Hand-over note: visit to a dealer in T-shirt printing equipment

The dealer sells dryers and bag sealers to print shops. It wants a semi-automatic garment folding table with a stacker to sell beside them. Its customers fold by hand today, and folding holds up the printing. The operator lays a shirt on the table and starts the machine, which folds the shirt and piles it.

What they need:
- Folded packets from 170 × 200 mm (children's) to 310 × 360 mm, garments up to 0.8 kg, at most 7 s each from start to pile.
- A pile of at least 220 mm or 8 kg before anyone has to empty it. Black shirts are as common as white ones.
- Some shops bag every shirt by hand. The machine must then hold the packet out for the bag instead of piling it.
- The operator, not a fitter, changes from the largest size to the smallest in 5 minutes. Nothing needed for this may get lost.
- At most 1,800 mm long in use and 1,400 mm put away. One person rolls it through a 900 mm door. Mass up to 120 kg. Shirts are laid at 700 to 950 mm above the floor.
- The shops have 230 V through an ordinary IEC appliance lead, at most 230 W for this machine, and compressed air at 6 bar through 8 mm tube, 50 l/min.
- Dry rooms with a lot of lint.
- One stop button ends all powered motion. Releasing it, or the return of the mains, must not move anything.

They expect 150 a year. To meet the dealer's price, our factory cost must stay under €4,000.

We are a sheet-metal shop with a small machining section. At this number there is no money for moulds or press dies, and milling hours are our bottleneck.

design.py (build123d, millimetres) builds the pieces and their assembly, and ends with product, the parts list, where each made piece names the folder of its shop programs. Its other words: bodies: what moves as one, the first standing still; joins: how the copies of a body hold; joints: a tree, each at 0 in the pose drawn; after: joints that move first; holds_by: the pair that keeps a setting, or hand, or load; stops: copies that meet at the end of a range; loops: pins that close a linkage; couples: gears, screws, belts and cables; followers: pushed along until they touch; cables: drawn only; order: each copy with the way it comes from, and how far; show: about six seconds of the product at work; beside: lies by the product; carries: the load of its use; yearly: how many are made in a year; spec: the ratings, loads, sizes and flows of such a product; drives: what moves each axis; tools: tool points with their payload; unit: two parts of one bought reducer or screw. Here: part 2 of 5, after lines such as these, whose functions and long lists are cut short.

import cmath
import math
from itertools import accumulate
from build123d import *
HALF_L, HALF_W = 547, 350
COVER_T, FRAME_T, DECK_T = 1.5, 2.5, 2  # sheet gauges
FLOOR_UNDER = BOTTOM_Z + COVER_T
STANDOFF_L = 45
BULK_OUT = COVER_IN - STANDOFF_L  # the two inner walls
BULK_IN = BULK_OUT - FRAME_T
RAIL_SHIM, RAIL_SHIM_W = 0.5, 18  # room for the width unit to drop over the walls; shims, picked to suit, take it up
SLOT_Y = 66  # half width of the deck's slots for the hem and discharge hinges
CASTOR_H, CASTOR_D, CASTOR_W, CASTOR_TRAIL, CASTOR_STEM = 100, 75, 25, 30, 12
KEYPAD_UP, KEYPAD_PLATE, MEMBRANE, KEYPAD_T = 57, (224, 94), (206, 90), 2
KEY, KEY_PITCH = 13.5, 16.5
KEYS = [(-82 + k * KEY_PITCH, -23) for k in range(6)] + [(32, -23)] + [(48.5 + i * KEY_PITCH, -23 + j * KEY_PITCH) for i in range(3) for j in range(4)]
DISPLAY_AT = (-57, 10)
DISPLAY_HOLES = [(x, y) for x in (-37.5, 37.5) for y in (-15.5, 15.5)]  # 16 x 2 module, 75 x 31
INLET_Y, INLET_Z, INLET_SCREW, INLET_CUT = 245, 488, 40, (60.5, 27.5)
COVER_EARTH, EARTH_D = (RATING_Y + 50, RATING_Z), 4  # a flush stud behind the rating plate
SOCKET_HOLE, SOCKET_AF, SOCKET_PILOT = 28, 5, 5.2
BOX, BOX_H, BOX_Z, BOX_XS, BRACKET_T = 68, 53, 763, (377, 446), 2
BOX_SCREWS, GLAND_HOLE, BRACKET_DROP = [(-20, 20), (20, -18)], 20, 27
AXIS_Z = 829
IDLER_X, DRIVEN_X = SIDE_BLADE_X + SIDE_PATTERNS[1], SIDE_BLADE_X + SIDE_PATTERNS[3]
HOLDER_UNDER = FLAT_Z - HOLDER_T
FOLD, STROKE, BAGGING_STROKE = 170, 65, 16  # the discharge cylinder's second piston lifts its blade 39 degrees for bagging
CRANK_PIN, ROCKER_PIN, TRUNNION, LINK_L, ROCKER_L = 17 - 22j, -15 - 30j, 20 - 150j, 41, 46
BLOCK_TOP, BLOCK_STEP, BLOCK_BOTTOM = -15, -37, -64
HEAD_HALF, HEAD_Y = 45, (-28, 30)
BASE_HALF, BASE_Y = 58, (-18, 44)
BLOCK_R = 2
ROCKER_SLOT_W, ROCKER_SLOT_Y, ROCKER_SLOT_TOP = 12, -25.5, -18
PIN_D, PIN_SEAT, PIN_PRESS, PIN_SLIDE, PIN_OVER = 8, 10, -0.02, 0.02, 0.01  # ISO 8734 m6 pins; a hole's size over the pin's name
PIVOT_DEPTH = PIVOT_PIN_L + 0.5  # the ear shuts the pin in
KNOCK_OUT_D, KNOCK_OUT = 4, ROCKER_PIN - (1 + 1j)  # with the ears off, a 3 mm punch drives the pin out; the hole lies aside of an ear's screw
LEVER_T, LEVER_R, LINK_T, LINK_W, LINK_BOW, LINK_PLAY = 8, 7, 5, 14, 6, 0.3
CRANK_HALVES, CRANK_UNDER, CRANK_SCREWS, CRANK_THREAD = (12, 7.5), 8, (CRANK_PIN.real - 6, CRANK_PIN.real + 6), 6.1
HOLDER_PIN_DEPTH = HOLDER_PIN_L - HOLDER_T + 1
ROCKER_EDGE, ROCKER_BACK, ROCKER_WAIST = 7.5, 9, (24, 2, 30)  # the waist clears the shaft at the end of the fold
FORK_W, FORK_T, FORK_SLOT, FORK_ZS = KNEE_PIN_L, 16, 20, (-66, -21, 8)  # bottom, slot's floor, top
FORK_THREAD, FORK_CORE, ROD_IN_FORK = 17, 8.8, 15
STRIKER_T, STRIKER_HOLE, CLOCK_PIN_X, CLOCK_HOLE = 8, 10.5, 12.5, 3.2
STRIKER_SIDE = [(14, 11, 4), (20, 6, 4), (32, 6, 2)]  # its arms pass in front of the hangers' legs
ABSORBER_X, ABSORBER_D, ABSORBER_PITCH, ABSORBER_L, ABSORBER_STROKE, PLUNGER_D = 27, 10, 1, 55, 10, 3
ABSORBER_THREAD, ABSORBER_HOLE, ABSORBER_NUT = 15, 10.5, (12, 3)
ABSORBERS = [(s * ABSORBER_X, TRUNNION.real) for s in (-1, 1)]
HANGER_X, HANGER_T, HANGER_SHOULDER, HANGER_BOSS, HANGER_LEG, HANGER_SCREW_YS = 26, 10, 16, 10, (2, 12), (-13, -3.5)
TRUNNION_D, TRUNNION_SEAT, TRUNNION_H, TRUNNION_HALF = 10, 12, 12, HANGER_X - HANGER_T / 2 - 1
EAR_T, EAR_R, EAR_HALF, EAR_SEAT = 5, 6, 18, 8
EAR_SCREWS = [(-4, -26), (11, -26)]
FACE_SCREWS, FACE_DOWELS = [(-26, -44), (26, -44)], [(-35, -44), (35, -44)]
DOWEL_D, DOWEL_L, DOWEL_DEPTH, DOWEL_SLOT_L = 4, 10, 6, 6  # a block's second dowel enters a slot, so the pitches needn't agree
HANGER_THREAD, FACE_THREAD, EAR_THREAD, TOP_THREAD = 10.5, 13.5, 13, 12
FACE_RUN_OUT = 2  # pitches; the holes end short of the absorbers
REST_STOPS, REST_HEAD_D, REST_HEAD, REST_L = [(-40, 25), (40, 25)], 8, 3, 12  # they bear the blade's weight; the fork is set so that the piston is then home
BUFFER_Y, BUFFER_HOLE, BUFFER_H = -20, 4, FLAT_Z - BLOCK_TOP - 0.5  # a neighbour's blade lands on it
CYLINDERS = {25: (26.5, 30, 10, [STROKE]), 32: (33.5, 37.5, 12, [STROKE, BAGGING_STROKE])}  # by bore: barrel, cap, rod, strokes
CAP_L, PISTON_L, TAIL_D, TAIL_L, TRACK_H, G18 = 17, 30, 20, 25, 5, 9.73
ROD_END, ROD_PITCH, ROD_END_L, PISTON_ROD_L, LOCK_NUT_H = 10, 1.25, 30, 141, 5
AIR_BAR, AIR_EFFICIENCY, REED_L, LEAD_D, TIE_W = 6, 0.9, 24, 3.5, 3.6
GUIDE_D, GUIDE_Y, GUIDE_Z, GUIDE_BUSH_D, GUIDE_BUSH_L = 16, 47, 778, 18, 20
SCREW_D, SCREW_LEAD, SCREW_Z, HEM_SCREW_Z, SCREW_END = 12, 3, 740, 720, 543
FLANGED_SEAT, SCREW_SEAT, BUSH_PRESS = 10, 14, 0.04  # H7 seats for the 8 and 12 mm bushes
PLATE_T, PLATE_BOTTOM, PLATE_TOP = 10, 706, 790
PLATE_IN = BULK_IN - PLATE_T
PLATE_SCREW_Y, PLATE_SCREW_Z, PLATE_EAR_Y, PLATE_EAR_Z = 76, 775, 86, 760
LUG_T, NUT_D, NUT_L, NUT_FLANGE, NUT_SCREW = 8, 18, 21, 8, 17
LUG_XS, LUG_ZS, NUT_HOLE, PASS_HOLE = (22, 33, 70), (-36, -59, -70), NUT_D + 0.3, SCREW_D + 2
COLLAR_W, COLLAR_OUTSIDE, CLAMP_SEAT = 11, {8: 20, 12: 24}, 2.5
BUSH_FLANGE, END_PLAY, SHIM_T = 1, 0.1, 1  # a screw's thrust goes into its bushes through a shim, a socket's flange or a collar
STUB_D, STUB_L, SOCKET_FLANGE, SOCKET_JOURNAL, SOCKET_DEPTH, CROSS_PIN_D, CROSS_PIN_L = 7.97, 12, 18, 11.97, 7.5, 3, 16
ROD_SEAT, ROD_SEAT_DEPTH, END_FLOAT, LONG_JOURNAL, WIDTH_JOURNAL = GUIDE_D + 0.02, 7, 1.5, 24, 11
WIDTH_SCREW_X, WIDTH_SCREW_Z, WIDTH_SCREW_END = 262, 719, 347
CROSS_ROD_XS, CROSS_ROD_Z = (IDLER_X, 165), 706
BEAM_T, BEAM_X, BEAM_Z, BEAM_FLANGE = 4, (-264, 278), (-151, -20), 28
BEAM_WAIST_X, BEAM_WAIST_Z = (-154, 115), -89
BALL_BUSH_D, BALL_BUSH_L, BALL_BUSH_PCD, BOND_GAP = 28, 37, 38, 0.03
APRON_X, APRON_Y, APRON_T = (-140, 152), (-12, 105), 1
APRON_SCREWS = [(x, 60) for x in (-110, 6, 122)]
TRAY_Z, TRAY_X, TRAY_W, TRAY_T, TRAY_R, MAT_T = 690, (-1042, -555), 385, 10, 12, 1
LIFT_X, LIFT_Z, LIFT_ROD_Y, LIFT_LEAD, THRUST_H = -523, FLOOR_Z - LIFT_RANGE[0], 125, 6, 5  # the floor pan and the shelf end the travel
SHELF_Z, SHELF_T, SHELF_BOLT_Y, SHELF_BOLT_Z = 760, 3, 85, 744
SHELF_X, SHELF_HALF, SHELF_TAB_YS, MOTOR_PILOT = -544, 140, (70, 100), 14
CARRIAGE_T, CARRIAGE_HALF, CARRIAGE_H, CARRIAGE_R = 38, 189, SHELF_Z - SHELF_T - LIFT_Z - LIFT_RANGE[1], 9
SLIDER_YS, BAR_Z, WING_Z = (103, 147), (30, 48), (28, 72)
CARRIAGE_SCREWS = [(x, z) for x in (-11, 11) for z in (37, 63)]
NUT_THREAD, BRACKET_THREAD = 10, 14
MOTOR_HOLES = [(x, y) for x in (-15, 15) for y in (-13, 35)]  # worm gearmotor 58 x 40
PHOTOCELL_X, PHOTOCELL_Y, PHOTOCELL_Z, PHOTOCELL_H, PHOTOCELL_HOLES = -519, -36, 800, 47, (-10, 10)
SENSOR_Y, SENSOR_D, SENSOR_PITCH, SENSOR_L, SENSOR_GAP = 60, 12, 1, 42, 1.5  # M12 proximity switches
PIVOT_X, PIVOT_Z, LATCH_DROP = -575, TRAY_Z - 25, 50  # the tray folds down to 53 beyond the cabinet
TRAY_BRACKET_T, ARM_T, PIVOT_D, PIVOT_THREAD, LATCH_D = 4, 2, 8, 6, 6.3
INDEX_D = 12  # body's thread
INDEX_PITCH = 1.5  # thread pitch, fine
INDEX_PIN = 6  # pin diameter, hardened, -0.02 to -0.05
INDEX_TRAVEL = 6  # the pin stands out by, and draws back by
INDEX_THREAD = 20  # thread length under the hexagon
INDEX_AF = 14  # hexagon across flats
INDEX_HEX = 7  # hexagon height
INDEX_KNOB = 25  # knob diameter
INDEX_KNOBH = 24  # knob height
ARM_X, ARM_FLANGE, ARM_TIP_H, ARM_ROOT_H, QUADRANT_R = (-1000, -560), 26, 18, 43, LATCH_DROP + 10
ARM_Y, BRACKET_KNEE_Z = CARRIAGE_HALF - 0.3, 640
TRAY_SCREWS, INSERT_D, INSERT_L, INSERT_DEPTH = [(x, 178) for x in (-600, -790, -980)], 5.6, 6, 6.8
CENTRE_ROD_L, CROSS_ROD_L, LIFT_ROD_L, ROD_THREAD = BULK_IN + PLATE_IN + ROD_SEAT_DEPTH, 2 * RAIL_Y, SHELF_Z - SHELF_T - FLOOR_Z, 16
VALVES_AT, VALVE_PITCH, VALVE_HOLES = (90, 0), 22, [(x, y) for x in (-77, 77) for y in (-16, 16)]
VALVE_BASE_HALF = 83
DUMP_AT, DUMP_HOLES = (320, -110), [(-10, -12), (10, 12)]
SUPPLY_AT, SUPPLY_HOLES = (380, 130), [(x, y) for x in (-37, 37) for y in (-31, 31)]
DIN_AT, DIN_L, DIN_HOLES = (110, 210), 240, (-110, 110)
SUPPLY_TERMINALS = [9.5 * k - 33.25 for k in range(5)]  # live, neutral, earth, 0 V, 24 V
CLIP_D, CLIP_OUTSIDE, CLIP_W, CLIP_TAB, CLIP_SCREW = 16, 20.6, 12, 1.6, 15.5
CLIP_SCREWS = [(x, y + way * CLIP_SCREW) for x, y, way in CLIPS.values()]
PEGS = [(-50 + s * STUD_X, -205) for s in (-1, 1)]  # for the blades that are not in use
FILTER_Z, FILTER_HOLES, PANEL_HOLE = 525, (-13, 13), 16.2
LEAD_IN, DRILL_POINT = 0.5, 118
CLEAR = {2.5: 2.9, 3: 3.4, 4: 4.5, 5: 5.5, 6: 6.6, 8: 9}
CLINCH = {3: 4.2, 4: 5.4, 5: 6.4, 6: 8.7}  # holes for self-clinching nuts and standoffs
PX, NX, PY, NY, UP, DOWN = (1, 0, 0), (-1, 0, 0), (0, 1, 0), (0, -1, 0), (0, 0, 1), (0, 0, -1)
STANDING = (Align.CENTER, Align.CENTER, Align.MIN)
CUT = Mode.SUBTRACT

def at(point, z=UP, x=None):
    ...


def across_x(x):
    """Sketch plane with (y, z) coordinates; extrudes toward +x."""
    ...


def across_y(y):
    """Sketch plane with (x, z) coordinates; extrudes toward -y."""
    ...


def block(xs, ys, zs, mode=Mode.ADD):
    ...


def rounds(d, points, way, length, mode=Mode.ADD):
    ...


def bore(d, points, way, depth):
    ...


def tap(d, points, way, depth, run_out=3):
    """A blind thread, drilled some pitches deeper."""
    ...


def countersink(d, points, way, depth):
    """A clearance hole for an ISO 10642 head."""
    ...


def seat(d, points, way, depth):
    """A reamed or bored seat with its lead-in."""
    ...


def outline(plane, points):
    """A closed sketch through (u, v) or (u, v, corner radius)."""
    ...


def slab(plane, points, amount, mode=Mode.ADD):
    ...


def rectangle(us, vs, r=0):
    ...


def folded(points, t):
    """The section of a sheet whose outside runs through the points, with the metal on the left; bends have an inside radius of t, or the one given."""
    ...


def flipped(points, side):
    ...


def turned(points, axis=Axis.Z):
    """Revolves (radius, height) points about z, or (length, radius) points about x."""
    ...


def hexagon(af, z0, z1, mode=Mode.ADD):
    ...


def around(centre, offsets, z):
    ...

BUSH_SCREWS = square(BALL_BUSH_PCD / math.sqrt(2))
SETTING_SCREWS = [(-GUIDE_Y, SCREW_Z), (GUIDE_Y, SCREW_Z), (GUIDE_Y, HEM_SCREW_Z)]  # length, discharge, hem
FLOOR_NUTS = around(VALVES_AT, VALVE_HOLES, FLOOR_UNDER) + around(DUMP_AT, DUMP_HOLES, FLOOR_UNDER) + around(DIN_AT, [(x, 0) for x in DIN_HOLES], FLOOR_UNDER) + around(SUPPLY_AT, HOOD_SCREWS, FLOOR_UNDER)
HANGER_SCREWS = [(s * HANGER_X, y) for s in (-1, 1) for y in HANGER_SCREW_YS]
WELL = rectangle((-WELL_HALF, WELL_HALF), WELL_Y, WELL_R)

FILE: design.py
def make_hinge_block():
    with BuildPart() as body:
        slab(Plane.XY.offset(BLOCK_BOTTOM), rectangle((-BASE_HALF, BASE_HALF), BASE_Y, BLOCK_R), BLOCK_STEP - BLOCK_BOTTOM)
        slab(Plane.XY.offset(BLOCK_STEP), rectangle((-HEAD_HALF, HEAD_HALF), HEAD_Y, BLOCK_R), BLOCK_TOP - BLOCK_STEP)
        slab(Plane.XY.offset(BLOCK_BOTTOM), WELL, BLOCK_TOP - BLOCK_BOTTOM, CUT)
        slab(Plane.XY.offset(BLOCK_BOTTOM), rectangle((-ROCKER_SLOT_W / 2, ROCKER_SLOT_W / 2), (ROCKER_SLOT_Y, 0), ROCKER_SLOT_W / 2), ROCKER_SLOT_TOP - BLOCK_BOTTOM, CUT)
        seat(PIN_D + PIN_SLIDE, [(HEAD_HALF, ROCKER_PIN.real, ROCKER_PIN.imag)], NX, PIVOT_DEPTH)
        with Locations(at((HEAD_HALF - PIVOT_DEPTH, ROCKER_PIN.real, ROCKER_PIN.imag), NX)):  # the drill's point
            Cone(PIN_D / 2, 0, PIN_D / 2 / math.tan(math.radians(DRILL_POINT / 2)), align=STANDING, mode=CUT)
        bore(KNOCK_OUT_D, [(-HEAD_HALF, KNOCK_OUT.real, KNOCK_OUT.imag)], PX, 2 * HEAD_HALF - PIVOT_DEPTH)
        bore(ABSORBER_D, [(*p, BLOCK_TOP) for p in ABSORBERS], DOWN, ABSORBER_THREAD)  # M10 x 1
        bore(ABSORBER_HOLE, [(*p, BLOCK_BOTTOM) for p in ABSORBERS], UP, BLOCK_TOP - BLOCK_BOTTOM - ABSORBER_THREAD)
        bore(BUFFER_HOLE, [(0, BUFFER_Y, BLOCK_TOP)], DOWN, BLOCK_TOP - ROCKER_SLOT_TOP)
        tap(5, [(*p, BLOCK_TOP) for p in REST_STOPS], DOWN, TOP_THREAD)
        tap(5, [(*p, BLOCK_BOTTOM) for p in HANGER_SCREWS], UP, HANGER_THREAD)
        for y, way in zip(BASE_Y, (PY, NY)):
            seat(GUIDE_BUSH_D, [(s * GUIDE_Y, y, GUIDE_Z - AXIS_Z) for s in (-1, 1)], way, BASE_Y[1] - BASE_Y[0])
        tap(6, [(x, BASE_Y[1], z) for x, z in FACE_SCREWS], NY, FACE_THREAD, FACE_RUN_OUT)
        seat(DOWEL_D + PIN_PRESS, [(x, BASE_Y[1], z) for x, z in FACE_DOWELS], NY, DOWEL_DEPTH + 1.5)
        for s in (-1, 1):
            tap(5, [(s * HEAD_HALF, s * y, z) for y, z in EAR_SCREWS], (-s, 0, 0), EAR_THREAD)
    return body.part


def make_hinge_ear():
    half = [(EAR_HALF, BLOCK_STEP, 1), (EAR_HALF, BLOCK_TOP, 3), (EAR_R, BLOCK_TOP, 2), (EAR_R, EAR_R, EAR_R)]
    with BuildPart() as ear:
        slab(across_x(HEAD_HALF), half + flipped(half, -1)[::-1], EAR_T)
        seat(EAR_SEAT, [(HEAD_HALF, 0, 0)], PX, EAR_T)
        countersink(5, [(HEAD_HALF + EAR_T, y, z) for y, z in EAR_SCREWS], NX, EAR_T)
    return ear.part


def make_blade_crank():
    """Stands under the holder."""
    (y, z), (top, foot) = (CRANK_PIN.real, CRANK_PIN.imag), CRANK_HALVES
    with BuildPart() as crank:
        slab(across_x(-LEVER_T / 2), [(y - top, HOLDER_UNDER), (y - foot, z - CRANK_UNDER, LEVER_R), (y + foot, z - CRANK_UNDER, LEVER_R), (y + top, HOLDER_UNDER)], LEVER_T)
        seat(PIN_SEAT, [(LEVER_T / 2, y, z)], NX, LEVER_T)
        tap(4, [(0, u, HOLDER_UNDER) for u in CRANK_SCREWS], DOWN, CRANK_THREAD)
        bore(CROSS_PIN_D, [(0, y, HOLDER_UNDER)], DOWN, HOLDER_PIN_DEPTH)
    return crank.part


def make_link():
    """Bowed round the hinge shaft; y runs from the crank's pin to the knee."""
    with BuildPart() as link:
        with BuildSketch(across_x(-LINK_T / 2)):
            with BuildLine(mode=Mode.PRIVATE):
                middle = ThreePointArc((0, 0), (LINK_L / 2, LINK_BOW), (LINK_L, 0))
            SlotArc(middle, LINK_W)
        extrude(amount=LINK_T, dir=PX)
        seat(PIN_D + PIN_PRESS, [(LINK_T / 2, y, 0) for y in (0, LINK_L)], NX, LINK_T)
    return link.part


def make_rocker():
    """y runs from its pivot to the knee."""
    ends = (-ROCKER_EDGE, ROCKER_L + ROCKER_EDGE)
    with BuildPart() as rocker:
        slab(across_x(-LEVER_T / 2), [(ends[0], -ROCKER_EDGE, LEVER_R), (ends[1], -ROCKER_EDGE, LEVER_R), (ends[1], ROCKER_BACK, LEVER_R), ROCKER_WAIST, (ends[0], ROCKER_BACK, LEVER_R)], LEVER_T)
        seat(PIN_SEAT, [(LEVER_T / 2, y, 0) for y in (0, ROCKER_L)], NX, LEVER_T)
    return rocker.part


def make_rod_fork():
    """Screws on the piston rod; the origin is the knee."""
    bottom, floor, top = FORK_ZS
    with BuildPart() as fork:
        block((-FORK_W / 2, FORK_W / 2), (-FORK_T / 2, FORK_T / 2), (bottom, top))
        block((-FORK_SLOT / 2, FORK_SLOT / 2), (-FORK_T / 2, FORK_T / 2), (floor, top), CUT)
        for s in (-1, 1):
            seat(PIN_SEAT, [(s * FORK_W / 2, 0, 0)], (-s, 0, 0), FORK_W / 2)
        bore(ROD_END, [(0, 0, bottom)], UP, FORK_THREAD)
        bore(FORK_CORE, [(0, 0, bottom)], UP, FORK_THREAD + 3 * ROD_PITCH)
        bore(CROSS_PIN_D, [(CLOCK_PIN_X, 0, bottom)], UP, CROSS_PIN_L - STRIKER_T + 1)
    return fork.part


def make_striker():
    """Clamped under the fork by the rod's nut and clocked by a pin; its arms meet the shock absorbers."""
    half = STRIKER_SIDE + [(x, -y, r) for x, y, r in STRIKER_SIDE[::-1]]
    with BuildPart() as striker:
        slab(Plane.XY, half + flipped(half, -1)[::-1], STRIKER_T)
        bore(STRIKER_HOLE, [(0, 0)], UP, STRIKER_T)
        bore(CLOCK_HOLE, [(CLOCK_PIN_X, 0)], UP, STRIKER_T)
    return striker.part


def make_cylinder_hanger():
    """Two of these carry a cylinder by its trunnions; their legs stand behind the striker's way."""
    (back, front), (y, z), r, shoulder = HANGER_LEG, (TRUNNION.real, TRUNNION.imag), HANGER_BOSS, BLOCK_BOTTOM - HANGER_SHOULDER
    shape = [(BASE_Y[0], BLOCK_BOTTOM), (BASE_Y[0], shoulder, 1), (back, shoulder, 1), (back, z - r, r), (y + r, z - r, r), (y + r, z + r, r), (front, z + r, 3), (front, BLOCK_BOTTOM)]
    with BuildPart() as hanger:
        slab(across_x(-HANGER_T / 2), shape, HANGER_T)
        seat(TRUNNION_SEAT, [(HANGER_T / 2, y, z)], NX, HANGER_T)
        bore(CLEAR[5], [(0, u, BLOCK_BOTTOM) for u in HANGER_SCREW_YS], DOWN, HANGER_SHOULDER)
    return hanger.part


# ================================================================ settings
def make_nut_lug(screw_z):
    z = screw_z - AXIS_Z
    (foot, neck, end), (top, heel, shoulder), under = LUG_XS, LUG_ZS, z - NUT_SCREW
    shape = [(-neck, top, 3), (neck, top, 3), (neck, shoulder, 4), (end, shoulder, 4), (end, under, 4), (foot, under, 4), (foot, heel, 4), (-neck, heel, 3)]
    with BuildPart() as lug:
        slab(across_y(LUG_T / 2), shape, LUG_T)
        bore(CLEAR[6], [(x, LUG_T / 2, z) for x, z in FACE_SCREWS], NY, LUG_T)
        bore(NUT_HOLE, [(GUIDE_Y, LUG_T / 2, z)], NY, LUG_T)
        bore(4, [(GUIDE_Y + s * NUT_SCREW, LUG_T / 2, z) for s in (-1, 1)], NY, LUG_T)
        if screw_z != SCREW_Z:  # the discharge screw passes
            bore(PASS_HOLE, [(GUIDE_Y, LUG_T / 2, SCREW_Z - AXIS_Z)], NY, LUG_T)
    return lug.part


def make_end_plate(side):
    half = [(SLOT_Y, PLATE_BOTTOM, 4), (SLOT_Y, PLATE_EAR_Z, 4), (PLATE_EAR_Y, PLATE_EAR_Z, 4), (PLATE_EAR_Y, PLATE_TOP, 4)]
    face, inward, rods = side * BULK_IN, (-side, 0, 0), [(side * PLATE_IN, s * GUIDE_Y, GUIDE_Z) for s in (-1, 1)]
    with BuildPart() as plate:
        slab(across_x(min(face, side * PLATE_IN)), half + flipped(half, -1)[::-1], PLATE_T)
        seat(ROD_SEAT, rods, (side, 0, 0), PLATE_T if side > 0 else ROD_SEAT_DEPTH)
        bore(CLEAR[6], rods, (side, 0, 0), PLATE_T)
        bore(6, [(face, s * PLATE_SCREW_Y, PLATE_SCREW_Z) for s in (-1, 1)], inward, PLATE_T)
        seat(SCREW_SEAT if side > 0 else FLANGED_SEAT, [(side * PLATE_IN, y, z) for y, z in SETTING_SCREWS[:3 if side > 0 else 2]], (side, 0, 0), PLATE_T)
    return plate.part


def make_crank_socket(length):
    """Pinned on a setting screw's stub: a thrust flange, a plain journal and the hexagon for the crank."""
    r, journal = SOCKET_FLANGE / 2, SOCKET_JOURNAL / 2
    with BuildPart() as socket:
        turned([(0, 0), (r, 0), (r, COLLAR_W), (journal, COLLAR_W), (journal, length - 0.5), (journal - 0.5, length), (0, length)])
        seat(8, [(0, 0, 0)], UP, STUB_L + 1)
        bore(CROSS_PIN_D, [(-r, 0, COLLAR_W / 2)], PX, SOCKET_FLANGE)
        bore(SOCKET_PILOT, [(0, 0, length)], DOWN, SOCKET_DEPTH + 2)  # room for the broach's chips
        hexagon(SOCKET_AF + 0.1, length - SOCKET_DEPTH, length, CUT)
    return socket.part


def make_guide_rod(length, both_ends=True):
    with BuildPart() as rod:
        Cylinder(GUIDE_D / 2, length, align=STANDING)
        tap(6, [(0, 0, 0)], UP, ROD_THREAD)
        if both_ends:
            tap(6, [(0, 0, length)], DOWN, ROD_THREAD)
    return rod.part


BEAM_DOWELS, BEAM_SLOTS = ([(hinge + x, z) for hinge in (IDLER_X, DRIVEN_X)] for x, z in FACE_DOWELS)
BEAM_SCREWS = [(hinge + x, z) for hinge in (IDLER_X, DRIVEN_X) for x, z in FACE_SCREWS]


def make_side_beam(side):
    """Ties a side blade's two hinge blocks together and carries its bushes and nut; origin on the hinge axis."""
    inner, outward = side * BASE_Y[1], (0, side, 0)
    rods = [(x, CROSS_ROD_Z - AXIS_Z) for x in CROSS_ROD_XS]
    with BuildPart() as beam:
        slab(across_x(BEAM_X[0]), flipped(folded([(BASE_Y[1] + BEAM_FLANGE, BEAM_Z[1]), (BASE_Y[1], BEAM_Z[1]), (BASE_Y[1], BEAM_Z[0])], BEAM_T), side), BEAM_X[1] - BEAM_X[0])
        web = across_y(max(inner, inner + side * BEAM_T))
        slab(web, rectangle(BEAM_WAIST_X, (BEAM_Z[0] - 30, BEAM_WAIST_Z), 20), BEAM_T, CUT)
        bore(CLEAR[6], [(x, inner, z) for x, z in BEAM_SCREWS], outward, BEAM_T)
        bore(DOWEL_D + PIN_SLIDE, [(x, inner, z) for x, z in BEAM_DOWELS], outward, BEAM_T)  # the dowels line both hinges up
        with BuildSketch(web), Locations(*BEAM_SLOTS):
            SlotOverall(DOWEL_SLOT_L, DOWEL_D + PIN_SLIDE)
        extrude(amount=BEAM_T, mode=CUT)
        bore(BALL_BUSH_D + 0.3, [(x, inner, z) for x, z in rods], outward, BEAM_T)
        bore(NUT_HOLE, [(WIDTH_SCREW_X, inner, WIDTH_SCREW_Z - AXIS_Z)], outward, BEAM_T)
        bore(4, [(x + u, inner, z + v) for x, z in rods for u, v in BUSH_SCREWS] + [(WIDTH_SCREW_X, inner, WIDTH_SCREW_Z - AXIS_Z + s * NUT_SCREW) for s in (-1, 1)], outward, BEAM_T)
        bore(4, [(x, side * y, BEAM_Z[1]) for x, y in APRON_SCREWS], DOWN, BEAM_T)
    return beam.part


def make_apron():
    """Closes the deck's opening under a side blade."""
    with BuildPart() as apron:
        slab(Plane.XY, rectangle(APRON_X, APRON_Y, 4), APRON_T)
        bore(CLEAR[4], APRON_SCREWS, UP, APRON_T)
    return apron.part


# ================================================================ stacker
def make_lift_shelf():
    front, tab = SHELF_X, SHELF_TAB_YS
    with BuildPart() as shelf:
        slab(Plane.XY.offset(SHELF_Z - SHELF_T), rectangle((front, -BULK_OUT - 1.5), (-tab[0] + 3, tab[0] - 3)), SHELF_T)
        block((front, -BULK_OUT - 9), (-SHELF_HALF, SHELF_HALF), (SHELF_Z - SHELF_T, SHELF_Z))
        for y in (tab[1], -tab[0]):
            slab(across_y(y), folded([(-BULK_OUT, SHELF_BOLT_Z - 8), (-BULK_OUT, SHELF_Z), (front, SHELF_Z)], SHELF_T), tab[1] - tab[0])
        bore(MOTOR_PILOT, [(LIFT_X, 0, SHELF_Z)], DOWN, SHELF_T)
        bore(CLEAR[4], around((LIFT_X, 0), MOTOR_HOLES, SHELF_Z), DOWN, SHELF_T)
        bore(CLEAR[6], [(LIFT_X, s * LIFT_ROD_Y, SHELF_Z) for s in (-1, 1)], DOWN, SHELF_T)
        bore(3, [(PHOTOCELL_X + x, PHOTOCELL_Y, SHELF_Z) for x in PHOTOCELL_HOLES], DOWN, SHELF_T)
        bore(CLEAR[6], [(-BULK_OUT, s * SHELF_BOLT_Y, SHELF_BOLT_Z) for s in (-1, 1)], NX, SHELF_T)
    return shelf.part


CARRIAGE_SIDE = [(SLIDER_YS[0], BAR_Z[0], CARRIAGE_R), (SLIDER_YS[0], 0, 1), (SLIDER_YS[1], 0, 1), (SLIDER_YS[1], WING_Z[0], CARRIAGE_R), (CARRIAGE_HALF, WING_Z[0], 1),
                 (CARRIAGE_HALF, WING_Z[1], 1), (SLIDER_YS[1], WING_Z[1], CARRIAGE_R), (SLIDER_YS[1], CARRIAGE_H, 1), (SLIDER_YS[0], CARRIAGE_H, 1), (SLIDER_YS[0], BAR_Z[1], CARRIAGE_R)]
CARRIAGE_OUTLINE = CARRIAGE_SIDE + flipped(CARRIAGE_SIDE, -1)[::-1]


def make_lift_carriage():
    with BuildPart() as carriage:
        slab(across_x(-CARRIAGE_T / 2), CARRIAGE_OUTLINE, CARRIAGE_T)
        for z, way in ((0, UP), (CARRIAGE_H, DOWN)):
            seat(BALL_BUSH_D, [(0, s * LIFT_ROD_Y, z) for s in (-1, 1)], way, CARRIAGE_H)
        bore(NUT_D + 0.5, [(0, 0, 0)], UP, CARRIAGE_H)
        tap(4, [(0, s * NUT_SCREW, BAR_Z[0]) for s in (-1, 1)], UP, NUT_THREAD)
        for s in (-1, 1):
            tap(6, [(x, s * CARRIAGE_HALF, z) for x, z in CARRIAGE_SCREWS], (0, -s, 0), BRACKET_THREAD)
    return carriage.part


def make_tray_bracket(side):
    """Reaches through the end cover; the tray's underside meets its top when out and its nose when folded."""
    back, front, nose, under = LIFT_X + CARRIAGE_T / 2, -HALF_L - 5, PIVOT_X - (TRAY_Z - TRAY_T - PIVOT_Z), TRAY_Z - TRAY_T
    bottom, top = (LIFT_Z + z for z in WING_Z)
    shape = [(back, bottom, 2), (back, top, 2), (front, BRACKET_KNEE_Z, 5), (front, under, 2), (nose, under, 18), (nose, PIVOT_Z - LATCH_DROP - 14, 8), (front, bottom, 8)]
    outer, inward = side * (CARRIAGE_HALF + TRAY_BRACKET_T), (0, -side, 0)
    with BuildPart() as bracket:
        slab(across_y(max(outer, side * CARRIAGE_HALF)), shape, TRAY_BRACKET_T)
        bore(CLEAR[6], [(LIFT_X + x, outer, LIFT_Z + z) for x, z in CARRIAGE_SCREWS], inward, TRAY_BRACKET_T)
        bore(6, [(PIVOT_X, outer, PIVOT_Z)], inward, TRAY_BRACKET_T)
        bore(INDEX_D, [(PIVOT_X, outer, PIVOT_Z - LATCH_DROP)], inward, TRAY_BRACKET_T)
    return bracket.part


def make_tray_arm(side):
    """The index pin rides on its quadrant, and drops in with the tray out or folded."""
    under, (tip, root), heel, inward = TRAY_Z - TRAY_T, ARM_X, PIVOT_Z - QUADRANT_R - 5, (0, -side, 0)
    with BuildPart() as arm:
        slab(across_x(tip), flipped(folded([(ARM_Y, heel), (ARM_Y, under), (ARM_Y - ARM_FLANGE, under)], ARM_T), side), root - tip)
        with BuildSketch(across_y(side * ARM_Y)) as waste:
            add(outline(Plane.XY, [(tip, under - ARM_TIP_H), (tip, heel), (root, heel), (root, under - ARM_ROOT_H)]))
            with Locations((PIVOT_X, PIVOT_Z)):
                Circle(QUADRANT_R, mode=CUT)
        extrude(waste.sketch, ARM_T, dir=inward, mode=CUT)
        bore(PIVOT_D, [(PIVOT_X, side * ARM_Y, PIVOT_Z)], inward, ARM_T)
        bore(LATCH_D, [(PIVOT_X, side * ARM_Y, PIVOT_Z - LATCH_DROP), (PIVOT_X - LATCH_DROP, side * ARM_Y, PIVOT_Z)], inward, ARM_T)
        bore(CLEAR[4], [(x, side * y, under) for x, y in TRAY_SCREWS], DOWN, ARM_T)
    return arm.part


TRAY_HOLES = [(x, s * y) for s in (-1, 1) for x, y in TRAY_SCREWS]
TRAY_OUTLINE = rectangle(TRAY_X, (-TRAY_W / 2, TRAY_W / 2), TRAY_R)


def make_tray():
    with BuildPart() as tray:
        slab(Plane.XY.offset(-TRAY_T), TRAY_OUTLINE, TRAY_T)
        bore(INSERT_D, [(*p, -TRAY_T) for p in TRAY_HOLES], UP, INSERT_DEPTH)
    return tray.part


def make_tray_mat():
    """Keeps the pile from sliding."""
    with BuildPart() as mat:
        slab(Plane.XY, TRAY_OUTLINE, MAT_T)
    return mat.part


# ================================================================ bought parts
def make_cap_screw(d, length):
    head, key = {3: (5.5, 2.5), 4: (7, 3), 5: (8.5, 4), 6: (10, 5), 8: (13, 6)}[d]
    with BuildPart() as screw:
        turned([(0, -length), (0.4 * d, -length), (d / 2, 0.1 * d - length), (d / 2, 0), (head / 2, 0), (head / 2, d), (0, d)])
        hexagon(key, d / 2, d, CUT)
    return screw.part


def make_button_screw(d, length):
    head, high, key = {2.5: (4.7, 1.4, 1.5), 3: (5.7, 1.65, 2), 4: (7.6, 2.2, 2.5), 5: (9.5, 2.75, 3), 6: (10.5, 3.3, 4)}[d]
    with BuildPart() as screw:
        turned([(0, -length), (0.38 * d, -length), (d / 2, 0.12 * d - length), (d / 2, 0), (head / 2, 0), (head / 2, 0.15 * high), (0.41 * head, 0.6 * high), (0.62 * key, high), (0, high)])
        hexagon(key, 0.35 * high, high, CUT)
    return screw.part


def make_countersunk_screw(d, length):
    with BuildPart() as screw:
        turned([(0, -length), (0.4 * d, -length), (d / 2, 0.1 * d - length), (d / 2, -0.62 * d), (1.12 * d, 0), (0, 0)])
        hexagon(0.6 * d, -0.4 * d, 0, CUT)
    return screw.part


def make_wood_screw():
    with BuildPart() as screw:
        turned([(0, -13), (0.35, -13), (1.75, -10.2), (1.75, 0), (3.3, 0), (3.3, 1.7), (2.25, 2.9), (0, 2.9)])
    return screw.part


def make_shoulder_screw():
    with BuildPart() as screw:
        turned([(0, -PIVOT_THREAD), (3, -PIVOT_THREAD), (3, 0), (3.98, 0), (3.98, 4), (6.5, 4), (6.5, 9.5), (0, 9.5)])
        hexagon(4, 6, 9.5, CUT)
    return screw.part


def make_nut(d, af, height):
    with BuildPart() as nut:
        hexagon(af, 0, height)
        bore(d, [(0, 0)], UP, height)
    return nut.part


def make_clinch_nut(d):
    body, high = {3: (6.3, 1.5), 4: (7.9, 2), 5: (8.7, 2), 6: (11, 4)}[d]
    with BuildPart() as nut:
        turned([(d / 2, -0.9), (CLINCH[d] / 2, -0.9), (CLINCH[d] / 2, 0), (body / 2, 0), (body / 2, high), (d / 2, high)])
    return nut.part


def make_earth_stud():
    with BuildPart() as stud:
        turned([(0, 0), (EARTH_D / 2, 0), (EARTH_D / 2, 9.5), (EARTH_D / 2 - 0.45, 10), (0, 10)])
    return stud.part


def make_ring(d, outer, length):
    with BuildPart() as ring:
        turned(rectangle((d / 2, outer / 2), (0, length)))
    return ring.part


def make_dowel_pin(d, length):
    r = (d + PIN_OVER) / 2
    with BuildPart() as pin:
        turned([(0, 0), (r - 0.05 * d, 0), (r, 0.15 * d), (r, length - 0.05 * d), (r - 0.05 * d, length), (0, length)])
    return pin.part


def make_spring_pin(length):
    """As driven in."""
    r = CROSS_PIN_D / 2
    with BuildPart() as pin:
        turned([(r - 0.6, 0), (r - 0.3, 0), (r, 0.6), (r, length), (r - 0.6, length)])
    return pin.part


def make_bush(d, outer, length, fit=BUSH_PRESS):
    """A plain bush that stands on z = 0, with its running clearance as fitted."""
    with BuildPart() as bush:
        turned([(d / 2 + 0.025, 0), (outer / 2 - 0.3, 0), ((outer + fit) / 2, 0.6), ((outer + fit) / 2, length), (d / 2 + 0.025, length)])
    return bush.part


def make_flanged_bush(bore_d, outer, length, flange):
    """The flange's underside lies on z = 0."""
    r, foot = (outer + BUSH_PRESS) / 2, BUSH_FLANGE - length
    with BuildPart() as bush:
        turned([(bore_d / 2, foot), (outer / 2 - 0.3, foot), (r, foot + 0.6), (r, 0), (flange / 2, 0), (flange / 2, BUSH_FLANGE), (bore_d / 2, BUSH_FLANGE)])
    return bush.part


def make_flanged_ball_bush():
    with BuildPart() as bush:
        turned([(8.02, -64), (14, -64), (14, 0), (24, 0), (24, 6), (8.02, 6)])
        bore(CLEAR[4], BUSH_SCREWS, UP, 6)
    return bush.part


def clamp_seat(d, z):
    """Where the head of a slit collar's M3 screw bears; it faces +y."""
    return (d + COLLAR_OUTSIDE[d]) / 4, CLAMP_SEAT, z


def slit_collar(d, length, screw_zs):
    turned(rectangle((d / 2, COLLAR_OUTSIDE[d] / 2), (0, length)))
    block((0, COLLAR_OUTSIDE[d]), (-0.6, 0.6), (0, length), CUT)
    seats = [clamp_seat(d, z) for z in screw_zs]
    bore(5.7, seats, PY, d)
    bore(3.2, seats, NY, CLAMP_SEAT)
    bore(3, seats, NY, 2 * d)


def make_collar(d):
    with BuildPart() as collar:
        slit_collar(d, COLLAR_W, [COLLAR_W / 2])
    return collar.part


def make_cover_standoff():
    with BuildPart() as standoff:
        hexagon(8, 0, STANDOFF_L)
        rounds(5, [(0, 0)], DOWN, 6)
        bore(5, [(0, 0, STANDOFF_L)], DOWN, 12)
    return standoff.part


def make_rest_stop():
    with BuildPart() as stop:
        turned([(0, -REST_L), (2, -REST_L), (2.5, 0.5 - REST_L), (2.5, 0), (REST_HEAD_D / 2, 0), (REST_HEAD_D / 2, REST_HEAD, 0.8), (0, REST_HEAD)])
        hexagon(2.5, 0.5, REST_HEAD, CUT)
    return stop.part


def make_absorber_body():
    """Its stop face lies on z = 0; a slot in the top sets it."""
    r, nose = ABSORBER_D / 2, ABSORBER_D / 2 - 0.7
    with BuildPart() as body:
        turned([(0, 0), (nose, 0), (nose, 3), (r, 3.7), (r, ABSORBER_L - 0.5), (r - 0.5, ABSORBER_L), (0, ABSORBER_L)])
        bore(PLUNGER_D + 0.1, [(0, 0)], UP, 2 * ABSORBER_STROKE + 3)
        block((-0.6, 0.6), (-r, r), (ABSORBER_L - 1.5, ABSORBER_L), CUT)
    return body.part


def make_absorber_plunger():
    with BuildPart() as plunger:
        rounds(PLUNGER_D, [(0, 0, -ABSORBER_STROKE)], UP, 2 * ABSORBER_STROKE + 2)
    return plunger.part


def make_rail_shim():
    """Its slot opens toward -x."""
    half = RAIL_SHIM_W / 2
    with BuildPart() as shim:
        slab(Plane.XY, rectangle((-half, half), (-half, half), 2), RAIL_SHIM)
        slab(Plane.XY, rectangle((-RAIL_SHIM_W, CLEAR[6] / 2), (-CLEAR[6] / 2, CLEAR[6] / 2), CLEAR[6] / 2), RAIL_SHIM, CUT)
    return shim.part

def make_buffer():
    r, wall = BUFFER_HOLE / 2, ROCKER_SLOT_TOP - BLOCK_TOP
    with BuildPart() as buffer:
        turned([(0, wall - 2), (r - 0.5, wall - 2), (r + 0.6, wall), (r, wall), (r, 0), (4, 0), (4, BUFFER_H, 2), (0, BUFFER_H)])
    return buffer.part


def make_cable_clip():
    """The bundle runs along z; the foot lies toward -y."""
    r = CLIP_OUTSIDE / 2
    with BuildPart() as clip:
        Cylinder(r, CLIP_W)
        block((0, CLIP_SCREW + CLIP_W / 2), (-r, CLIP_TAB - r), (-CLIP_W / 2, CLIP_W / 2))
        Cylinder(CLIP_D / 2, CLIP_W, mode=CUT)
        bore(5.3, [(CLIP_SCREW, -r, 0)], PY, CLIP_TAB)
    return clip.part


def make_cable_tie():
    """Drawn round a cylinder's tail, with the switches' leads in its corners."""
    r = TAIL_D / 2
    with BuildPart() as tie:
        slab(Plane.XY, rectangle((-r - 1, r + 1), (-r - 1, r + 1), LEAD_D / 2 + 1), TIE_W)
        block((-3, 3), (r, r + 4), (0, TIE_W))
        slab(Plane.XY, rectangle((-r, r), (-r, r), LEAD_D / 2), TIE_W, CUT)
    return tie.part


def make_grommet():
    with BuildPart() as grommet:
        turned([(5, -2), (8, -2), (8, 0), (7, 0), (7, FRAME_T), (9, FRAME_T), (9, FRAME_T + 2), (5, FRAME_T + 2)])
    return grommet.part


def cap_zs(size):
    """The middles of a cylinder's caps, where the ports are, from the trunnions down."""
    return list(accumulate([-stroke - PISTON_L - CAP_L for stroke in CYLINDERS[size][3]], initial=-(TRUNNION_H + CAP_L) / 2))


def make_cylinder_body(size):
    """The trunnions lie on the x axis, the rod leaves toward +z and the ports face -y."""
    (barrel, cap, rod, strokes), zs, track = CYLINDERS[size], cap_zs(size), CYLINDERS[size][0] / 2 + TRACK_H
    with BuildPart() as body:
        slab(Plane.XY.offset(-TRUNNION_H / 2), rectangle((-TRUNNION_HALF, TRUNNION_HALF), (-TRUNNION_HALF, TRUNNION_HALF), 3), TRUNNION_H)
        rounds(TRUNNION_D - 0.02, [(-HANGER_X - HANGER_T / 2, 0, 0)], PX, 2 * HANGER_X + HANGER_T)
        rounds(barrel, [(0, 0, 0)], DOWN, -zs[-1])
        rounds(TAIL_D, [(0, 0, zs[-1])], DOWN, CAP_L / 2 + TAIL_L)
        for z in zs:
            slab(Plane.XY.offset(z - CAP_L / 2), rectangle((-cap / 2, cap / 2), (-cap / 2, cap / 2), cap / 4), CAP_L)
        for turn in (0, 180, 90)[:len(strokes) + 1]:  # a track for each reed switch
            plane = Plane.XY.rotated((0, 0, turn)).offset(zs[1] + CAP_L / 2)
            slab(plane, rectangle((0, track), (-4, 4)), STROKE + PISTON_L)
            slab(plane, rectangle((track - 4.5, track), (-2.6, 2.6)), STROKE + PISTON_L, CUT)
        bore(G18, [(0, -cap / 2, z) for z in zs], PY, 7.5)
        bore(rod + 0.1, [(0, 0, TRUNNION_H / 2)], DOWN, (TRUNNION_H - CAP_L) / 2 - zs[1])
    return body.part


def make_cylinder_rod(size):
    """Its threaded end lies at z = 0."""
    with BuildPart() as rod:
        rounds(ROD_END, [(0, 0, 0)], DOWN, ROD_END_L)
        rounds(CYLINDERS[size][2], [(0, 0, -ROD_END_L)], DOWN, PISTON_ROD_L - ROD_END_L)
    return rod.part


def make_flow_control():
    """Screws into a port along -z; the tube leaves along +x."""
    with BuildPart() as valve:
        turned([(0, -6), (G18 / 2, -6), (G18 / 2, 0), (7, 0), (7, 20), (3, 20), (3, 23), (4.5, 23), (4.5, 29), (0, 29)])
        rounds(11, [(0, 0, 13)], PX, 22)
        bore(6, [(22, 0, 13)], NX, 12)
    return valve.part


def make_reed_switch():
    with BuildPart() as switch:
        block((-4.5, 0.5), (-2.6, 2.6), (0, REED_L))
    return switch.part


def make_lead_screw(length, journal, pinned=True):
    """Tr12 from z = 0 to length, with a journal below and a stub above, for a socket's pin or a coupling."""
    r, pin, top = SCREW_D / 2, STUB_D / 2, length + STUB_L
    foot = [(0, -journal), (pin - 0.5, -journal), (pin, 0.5 - journal), (pin, 0), (r, 0)] if journal else [(0, 0), (r - 1, 0), (r, 1)]
    with BuildPart() as screw:
        turned([*foot, (r, length), (pin, length), (pin, top - 0.5), (pin - 0.5, top), (0, top)])
        if pinned:
            bore(CROSS_PIN_D, [(-r, 0, length + COLLAR_W / 2)], PX, SCREW_D)
    return screw.part


def make_lead_nut():
    with BuildPart() as nut:
        slab(Plane.XY, rectangle((-NUT_SCREW - 5, NUT_SCREW + 5), (-10, 10), 6), NUT_FLANGE)
        rounds(NUT_D, [(0, 0)], DOWN, NUT_L)
        bore(SCREW_D + 0.1, [(0, 0, NUT_FLANGE)], DOWN, NUT_L + NUT_FLANGE)
        bore(CLEAR[4], [(-NUT_SCREW, 0), (NUT_SCREW, 0)], UP, NUT_FLANGE)
    return nut.part


def make_gearmotor():
    """The mounting face lies on z = 0, the shaft points to +z and the motor lies at +y."""
    with BuildPart() as motor:
        slab(Plane.XY.offset(-33), rectangle((-20, 20), (-18, 40), 3), 33)
        rounds(13, [(0, 0)], UP, 1)
        rounds(31.5, [(0, 40, -16.5)], PY, 52)
        for x in (-10, 10):
            block((x - 0.25, x + 0.25), (92, 100), (-18, -15))
        bore(8.1, [(0, 0, 1)], DOWN, 30)
        bore(4, MOTOR_HOLES, DOWN, 6)
    return motor.part


def make_gearmotor_shaft():
    with BuildPart() as shaft:
        rounds(8, [(0, 0, -28.8)], UP, 43.8)
        block((3, 5), (-4, 4), (3, 15), CUT)
    return shaft.part


COUPLING_SCREWS = (5.5, 19.5)


def make_coupling():
    with BuildPart() as coupling:
        slit_collar(8, 25, COUPLING_SCREWS)
    return coupling.part


def make_photocell():
    """Stands on z = 0 and looks toward -x."""
    with BuildPart() as cell:
        slab(Plane.XY, rectangle((-16, 16), (-8, 8), 2), PHOTOCELL_H)
        rounds(10, [(-16, 0, PHOTOCELL_Z - SHELF_Z)], NX, 3)
        bore(CLEAR[3], [(x, 0) for x in PHOTOCELL_HOLES], UP, PHOTOCELL_H)
    return cell.part


def make_proximity_switch():
    """Its face lies on z = 0."""
    with BuildPart() as switch:
        turned([(0, 0), (SENSOR_D / 2, 0), (SENSOR_D / 2, SENSOR_L - 8), (4, SENSOR_L - 8), (4, SENSOR_L), (0, SENSOR_L)])
    return switch.part


def make_index_body():
    with BuildPart() as body:
        Cylinder(INDEX_D / 2, INDEX_THREAD, align=(Align.CENTER, Align.CENTER, Align.MAX))
        chamfer(body.edges().group_by(Axis.Z)[0], 0.6 * INDEX_PITCH)
        with BuildSketch():
            RegularPolygon(INDEX_AF / 2, 6, major_radius=False)
        extrude(amount=INDEX_HEX)
        Cylinder(INDEX_PIN / 2 + 0.03, 4 * INDEX_THREAD, mode=Mode.SUBTRACT)
    return body.part


def make_index_plunger():
    low, r = INDEX_HEX + 0.3, INDEX_KNOB / 2  # the knob's underside
    with BuildPart() as plunger:
        with Locations((0, 0, -INDEX_THREAD - INDEX_TRAVEL)):
            Cylinder(INDEX_PIN / 2, INDEX_THREAD + INDEX_TRAVEL + low + 1, align=(Align.CENTER, Align.CENTER, Align.MIN))
        chamfer(plunger.edges().group_by(Axis.Z)[0], 0.08 * INDEX_PIN)
        with BuildSketch(Plane.XZ):
            with BuildLine():
                neck = Spline((0.62 * r, low), (0.94 * r, low + 0.55 * INDEX_KNOBH), tangents=((-0.1, 1), (1, 0.9)))
                rim = ThreePointArc(neck @ 1, (r, low + 0.65 * INDEX_KNOBH), (0.93 * r, low + 0.76 * INDEX_KNOBH))
                crown = Spline(rim @ 1, (0, low + INDEX_KNOBH), tangents=((-0.6, 0.5), (-1, 0)))
                Polyline(crown @ 1, (0, low), neck @ 0)
            make_face()
        revolve(axis=Axis.Z)
    return plunger.part


def make_castor_head():
    with BuildPart() as head:
        turned([(0, -10), (8.5, -10), (8.5, -8), (6, -8), (6, -5), (22, -5), (22, 0, 2.5), (6, 0), (6, 24), (5, 25), (0, 25)])
    return head.part


def make_castor_fork():
    """The wheel trails toward +x."""
    axle = CASTOR_D / 2 - CASTOR_H
    with BuildPart() as fork:
        turned(rectangle((6.1, 22), (-7.8, -5)))
        block((10, 52), (-17, 17), (-7.8, -5.2))
        for y in (17, -14.5):
            slab(across_y(y), [(-15, -5.2), (-15, -22, 10), (CASTOR_TRAIL - 4, axle - 11, 8), (CASTOR_TRAIL + 12, axle - 9, 8), (CASTOR_TRAIL + 9, -28, 6), (58, -22, 4), (52, -5.2)], 2.5)
        slab(across_y(14.5), [(50, -7), (56, -3), (80, -24), (78, -26.5), (55, -9)], 29)  # brake pedal
        rounds(8, [(CASTOR_TRAIL, -19, axle)], PY, 38)
    return fork.part


def make_castor_wheel():
    r, w = CASTOR_D / 2, CASTOR_W / 2
    half = [(4.1, 14.3), (9, 14.3), (9, w / 2), (0.74 * r, w / 2), (0.74 * r, w), (r, w, 5)]
    with BuildPart() as wheel:
        turned(half + [(p[0], -p[1], *p[2:]) for p in half[::-1]])
    return wheel.part


def make_lock_barrel():
    with BuildPart() as barrel:
        turned([(6.55, -20), (9.5, -20), (9.5, 0), (11.5, 0), (11.5, 1.5), (10.5, 2.5), (8.05, 2.5), (8.05, 1), (6.55, 1)])
        for s in (-1, 1):
            block((-10, 10), (8 * s, 10 * s), (-20, 0), CUT)
    return barrel.part


def make_lock_plug():
    with BuildPart() as plug:
        turned([(0, -20), (6.5, -20), (6.5, 1), (8, 1), (8, 2.5), (0, 2.5)])
        block((-3, 3), (-3, 3), (-21.8, -20))
        block((-1.15, 1.15), (-3.9, 3.9), (-10, 2.5), CUT)
        bore(4, [(0, 0, -21.8)], UP, 8)
    return plug.part


def make_lock_cam():
    """Locked; it points to +x."""
    with BuildPart() as cam:
        slab(Plane.XY.offset(-22), [(-8, -8, 8), (35, -8, 3), (35, 8, 3), (-8, 8, 8)], 2)
        block((-3.05, 3.05), (-3.05, 3.05), (-22, -20), CUT)
    return cam.part


def make_inlet():
    with BuildPart() as inlet:
        slab(Plane.XY, [(-33, -15.5, 2), (33, -15.5, 2), (49, 0, 6), (33, 15.5, 2), (-33, 15.5, 2), (-49, 0, 6)], 3)
        slab(Plane.XY.offset(-24), rectangle((-30, 30), (-13.5, 13.5), 2.3), 24)
        slab(Plane.XY.offset(-13.5), [(3, -8.3), (27.6, -8.3), (27.6, 3.3), (22.6, 8.3), (8, 8.3), (3, 3.3)], 16.5, CUT)
        for x, y in ((8.3, -2), (22.3, -2), (15.3, 2)):
            block((x - 1, x + 1), (y - 2, y + 2), (-13.5, 1.5))
        block((-10, -1), (-12, 12), (2, 3), CUT)  # fuse drawer
        slab(across_x(-27), [(-9, 3), (9, 3), (9, 7), (0, 4.5), (-9, 4)], 13)  # rocker
        bore(CLEAR[3], [(-INLET_SCREW, 0), (INLET_SCREW, 0)], UP, 3)
    return inlet.part


def make_membrane():
    with BuildPart() as membrane:
        with BuildSketch():
            RectangleRounded(*MEMBRANE, 3)
            with Locations(DISPLAY_AT):
                RectangleRounded(64.5, 17, 1, mode=CUT)
        extrude(amount=0.8)
        with BuildSketch(Plane.XY.offset(0.8)):
            with Locations(*KEYS):
                RectangleRounded(KEY, KEY, 2)
        extrude(amount=0.7)
    return membrane.part


def make_display():
    with BuildPart() as display:
        block((-41, 41), (-18.5, 18.5), (-1.6, 0))
        slab(Plane.XY, rectangle((-35.5, 35.5), (-12, 12), 1.5), 7.6)
        block((-30, 12), (-8, 11), (-10, -1.6))  # serial backpack
        bore(3.2, DISPLAY_HOLES, DOWN, 1.6)
    return display.part


def stubs(points, way, d=12, length=10, tube=6):
    """Push-in sockets."""
    rounds(d, points, way, length)
    bore(tube, [Vector(p) + Vector(way) * length for p in points], -Vector(way), length - 2)


def make_regulator():
    with BuildPart() as regulator:
        slab(Plane.XY.offset(-40), rectangle((-20, 20), (-20, 20), 4), 40)
        turned([(0, 0), (15, 0), (15, 12), (14, 12), (13, 48, 3), (0, 48)])
        stubs([(11, 0, -40), (-11, 9, -40), (-11, -9, -40)], DOWN)
    return regulator.part


def make_gauge():
    with BuildPart() as gauge:
        turned([(0, -22), (20, -22), (20, 0), (22, 0), (22, 5, 1.5), (17, 5), (17, 2.6), (18, 2.6), (18, 2), (0, 2)])
        stubs([(0, 0, -22)], DOWN)
    return gauge.part


def make_gauge_dial():
    with BuildPart() as dial:
        rounds(36, [(0, 0, 2)], UP, 0.6)
        slab(Plane.XY.offset(2.6), [(-2.5, -4), (0, -5), (6, 14)], 0.6)
        with BuildSketch(Plane.XY.offset(2.6)), PolarLocations(14.5, 11, -45, 270, endpoint=True):  # a tick for each bar
            Rectangle(3, 0.6)
        extrude(amount=-0.2, mode=CUT)
    return dial.part


def make_air_switch():
    with BuildPart() as valve:
        block((-14, 14), (-9, 9), (-28, 0))
        turned([(0, 0), (6, 0), (6, 9), (2, 9), (3, 24, 2), (0, 24)])
        stubs([(-7, 0, -28), (7, 0, -28)], DOWN)
    return valve.part


def make_air_filter():
    """Its back lies on x = 0; the ports face -y and +y."""
    with BuildPart() as part:
        slab(Plane.XY.offset(-25), rectangle((-40, 0), (-20, 20), 4), 35)
        rounds(32, [(-20, 0, -25)], DOWN, 60)
        stubs([(-20, 0, -85)], DOWN, 14, 10, 8)  # drain
        stubs([(-20, 20, -12)], PY)
        stubs([(-20, -20, -12)], NY, 14, 10, 8)
        bore(CLEAR[4], [(0, y, 0) for y in FILTER_HOLES], NX, 40)
    return part.part


def make_air_union():
    with BuildPart() as union:
        turned(rectangle((4, 8), (0, 22)))
        hexagon(19, -12, 0)
        bore(8, [(0, 0)], DOWN, 12)
    return union.part


def make_valve_base():
    with BuildPart() as base:
        block((-VALVE_BASE_HALF, VALVE_BASE_HALF), (-25, 25), (0, 25))
        bore(CLEAR[4], VALVE_HOLES, UP, 25)
        stubs([(VALVE_BASE_HALF, 0, 12)], PX)
        rounds(13, [(-VALVE_BASE_HALF, y, 12) for y in (-9, 9)], NX, 22)  # silencers
    return base.part


def make_valve(coils, ports=2):
    with BuildPart() as valve:
        block((-9, 9), (-28, 28), (0, 27))
        for s in (1, -1)[:coils]:
            block((-10.5, 10.5), (28 * s, 62 * s), (1, 30))
            block((-9, 9), (38 * s, 58 * s), (30, 52))  # plug
        stubs([(0, -9, 27), (0, 9, 27)][:ports], UP)
    return valve.part


def make_dump_valve():
    with BuildPart() as valve:
        block((-16, 16), (-18, 18), (0, 30))
        block((-11, 11), (-50, -18), (1, 30))
        block((-9, 9), (-46, -26), (30, 52))
        rounds(13, [(0, 18, 15)], PY, 22)  # silencer
        stubs([(16, 0, 15)], PX)
        stubs([(-16, 0, 15)], NX)
        bore(CLEAR[4], DUMP_HOLES, UP, 30)
    return valve.part


TERMINAL_ROW = (SUPPLY_TERMINALS[0] - 5.5, SUPPLY_TERMINALS[-1] + 5.5)


def make_power_supply():
    with BuildPart() as supply:
        block((-49.5, 32.5), (-41, 41), (0, 30))
        block((32.5, 49.5), (-41, 41), (0, 1.5))
        block((32.5, 47.5), TERMINAL_ROW, (0, 25))
        for y in SUPPLY_TERMINALS:
            block((32.5, 47.5), (y - 4, y + 4), (17, 25), CUT)
        rounds(6.6, [(41, y, 17) for y in SUPPLY_TERMINALS], UP, 2.5)
        bore(5, [(-36.5 + 8 * i, -28 + 8 * j, 30) for i in range(8) for j in range(8)], DOWN, 1)
        bore(3, SUPPLY_HOLES, UP, 3)
    return supply.part


def make_terminal_cover():
    with BuildPart() as cover:
        block((32.8, 49.5), TERMINAL_ROW, (28.3, 29.5))
        block((48.3, 49.5), TERMINAL_ROW, (22.5, 29.5))
    return cover.part


def make_din_rail():
    half = [(12.5, 1), (12.5, 7.5), (17.5, 7.5), (17.5, 6.5), (13.5, 6.5), (13.5, 0)]  # EN 60715, 35 x 7.5
    with BuildPart() as rail:
        slab(across_x(-DIN_L / 2), half + flipped(half, -1)[::-1], DIN_L)
        bore(CLEAR[4], [(x, 0) for x in DIN_HOLES], UP, 1)
    return rail.part


def make_rail_unit(length, half, high):
    """A terminal row or a relay, hooked over the rail's lips, with a coded plug for each lead."""
    side = [(17.5, 7.5), (17.5, 6.5), (16, 6.5), (16, 4), (half, 4), (half, high - 14), (half - 12, high - 14), (half - 12, high)]
    with BuildPart() as unit:
        slab(across_x(-length / 2), side + flipped(side, -1)[::-1], length)
        plugs = [(6 * k - length / 2 + 3, s * (half - 6)) for k in range(int(length / 6)) for s in (-1, 1)]
        with BuildSketch(Plane.XY.offset(high - 14)), Locations(*plugs):
            Rectangle(5, 9)
        extrude(amount=10)
        bore(3.5, [(*p, high - 4) for p in plugs], DOWN, 4)
    return unit.part


def make_panel_socket():
    with BuildPart() as socket:
        turned([(0, -8), (8, -8), (8, -2.5), (9.5, -2.5), (9.5, 0), (8, 0), (8, 11.5), (6.6, 11.5), (6.6, 2), (0, 2)])
    return socket.part


def make_cable_plug():
    with BuildPart() as plug:
        turned([(0, 2), (6.5, 2), (6.5, 11.5), (8, 11.5), (8, 6.5), (9.5, 6.5), (9.5, 16), (7.5, 16), (7.5, 34), (5, 42), (0, 42)])
    return plug.part


def make_button_box():
    with BuildPart() as box:
        slab(Plane.XY, rectangle((-BOX / 2, BOX / 2), (-BOX / 2, BOX / 2), 6), BOX_H)
        fillet(box.edges().group_by(Axis.Z)[-1], 3)
        rounds(16, [(0, 0)], DOWN, 18)  # gland
        bore(22.3, [(0, 0, BOX_H)], DOWN, 20)
        bore(4, BOX_SCREWS, UP, 8)
    return box.part


def make_stop_button():
    with BuildPart() as button:
        turned([(0, -20), (11, -20), (11, 0), (14.5, 0), (14.5, 11), (11, 11), (11, 22), (20, 27), (20, 37, 3), (0, 39)])
    return button.part


def make_start_button():
    with BuildPart() as button:
        turned([(0, -20), (11, -20), (11, 0), (14.5, 0), (14.5, 9, 1.5), (11.5, 9), (11.5, 11, 1), (0, 11)])
    return button.part


def make_pedal_base():
    """The cable leaves toward -y."""
    with BuildPart() as base:
        slab(Plane.XY, rectangle((-42, 42), (-67, 67), 6), 10)
        block((-36, 36), (-65, -45), (10, 30))
        rounds(16, [(18, -65, 18)], NY, 20)
    return base.part


def make_pedal_tread():
    with BuildPart() as tread:
        slab(across_x(-40), [(-45, 10), (64, 10), (64, 24, 4), (-30, 46, 15), (-62, 44, 6), (-62, 30), (-45, 30)], 80)
    return tread.part


def make_crank():
    """Lies on z = 0; the hexagon bit points to -x and the arm to +y."""
    with BuildPart() as crank:
        rounds(12, [(-8, 0, 6)], PX, 14)
        with BuildSketch(across_x(-56)), Locations((0, 6)):
            RegularPolygon(SOCKET_AF / 2, 6, major_radius=False)
        extrude(amount=50)
        rounds(7, [(0, 0, 6)], PY, 70)
        rounds(12, [(-6, 70, 6)], PX, 66)
    return crank.part


def make_knob_key():
    with BuildPart() as key:
        turned([(0, 0), (19, 0), (19, 7, 3), (6, 13, 3), (6, 16), (0, 16)])
        hexagon(SOCKET_AF, 16, 32)
    return key.part


def make_hex_key():
    """Lies on z = 0; the short leg points to -x and the long one to +y."""
    with BuildPart() as key:
        for plane, length in ((across_x(-28), 30), (across_y(72), 74)):
            with BuildSketch(plane), Locations((0, 2)):
                RegularPolygon(2, 6, major_radius=False)
            extrude(amount=length)
    return key.part


# ================================================================ where each copy sits, in the order of assembly
PLACES, BODIES, JOINS, ORDER, CABLES = {}, {"frame": []}, [], [], []


def copy(piece, place=Location(), body="frame"):
    PLACES.setdefault(piece, []).append(place)
    name = f"{piece}-{len(PLACES[piece])}"
    BODIES.setdefault(body, []).append(name)
    return name


def spot(place, point):
    return [round(v, 3) for v in (place * Pos(point)).position]


def heading(place, way):
    return [round(v, 5) for v in (place * Pos(way)).position - place.position]


def put(steps, names, way=UP, travel=40):
    steps.append({"put": names, "from": list(way), "travel": travel})


def fit(steps, piece, places, body="frame", way=None, travel=40, join=None):
    """Copies of a piece, put in along their own z axis unless a way is given; join: (the other copy, how)."""
    names = []
    for place in places if isinstance(places, list) else [places]:
        names.append(copy(piece, place, body))
        put(steps, names[-1:], way or heading(place, UP), travel)
        if join:
            JOINS.append([names[-1], *join])
    return names if isinstance(places, list) else names[0]


def screws(steps, piece, points, way, body="frame", frame=Location()):
    """Screws whose heads bear at the points and face the given way."""
    return fit(steps, piece, [frame * at(p, way) for p in points], body, travel=int(piece.split("x")[-1]) + 2)


def clamp(steps, piece, place, shaft, d, body="frame", travel=40, screw_zs=(COLLAR_W / 2,)):
    """A slit collar, pushed along its shaft and drawn shut."""
    collar = fit(steps, piece, place, body, travel=travel, join=(shaft, "clamp"))
    screws(steps, "Cap screw M3x8", [clamp_seat(d, z) for z in screw_zs], PY, body, place)
    return collar


def clinch(steps, sheet, d, points, way, frame=Location()):
    """Self-clinching nuts, pressed into a sheet at the points; their bodies stand the given way."""
    fit(steps, f"Clinch nut M{d}", [frame * at(p, way) for p in points], travel=5, join=(sheet, "press"))


def earth_point(steps, sheet, place, t):
    """A flush stud with its tag, toothed washer and nut; the sheet is bare under the tag."""
    fit(steps, "Earth stud", place, way=heading(place, DOWN), travel=12, join=(sheet, "press"))
    for piece, z in (("Earth tag", 0), ("Toothed lock washer", 0.8), ("Nut M4", 1.3)):
        fit(steps, piece, place * Pos(0, 0, t + z), travel=12)


def mount(steps, name, aside, way=UP, travel=100, path=None):
    """Brings in a group that was built aside."""
    steps.append({"group": name, "steps": aside})
    steps.append({"put": ["@" + name], **({"path": path} if path else {"from": list(way), "travel": travel})})


def bushed(steps, piece, place, body, bush, seats, way, travel):
    """A piece that is brought in with its bushes pressed home; seats: (point, direction) in the piece."""
    aside = []
    host = fit(aside, piece, place, body)
    fit(aside, bush, [place * at(*where) for where in seats], body, travel=12, join=(host, "press"))
    mount(steps, host.lower().replace("-", " "), aside, way, travel)
    return host


def cable(d, finish, *through):
    """through: (point, direction) on the frame, or (body, point, direction)."""
    CABLES.append({"d": d, "finish": finish, "through": [[p[0] if len(p) > 2 else "frame", list(p[-2]), list(p[-1])] for p in through]})


HERE = Location()

# ---------------------------------------------------------------- welded frame, legs and castors
pan, WALLS = fit(ORDER, "Floor pan", HERE), {}
clinch(ORDER, pan, 4, FLOOR_NUTS, DOWN)
clinch(ORDER, pan, 5, [(*p, FLOOR_UNDER) for p in CLIP_SCREWS + PEGS], DOWN)
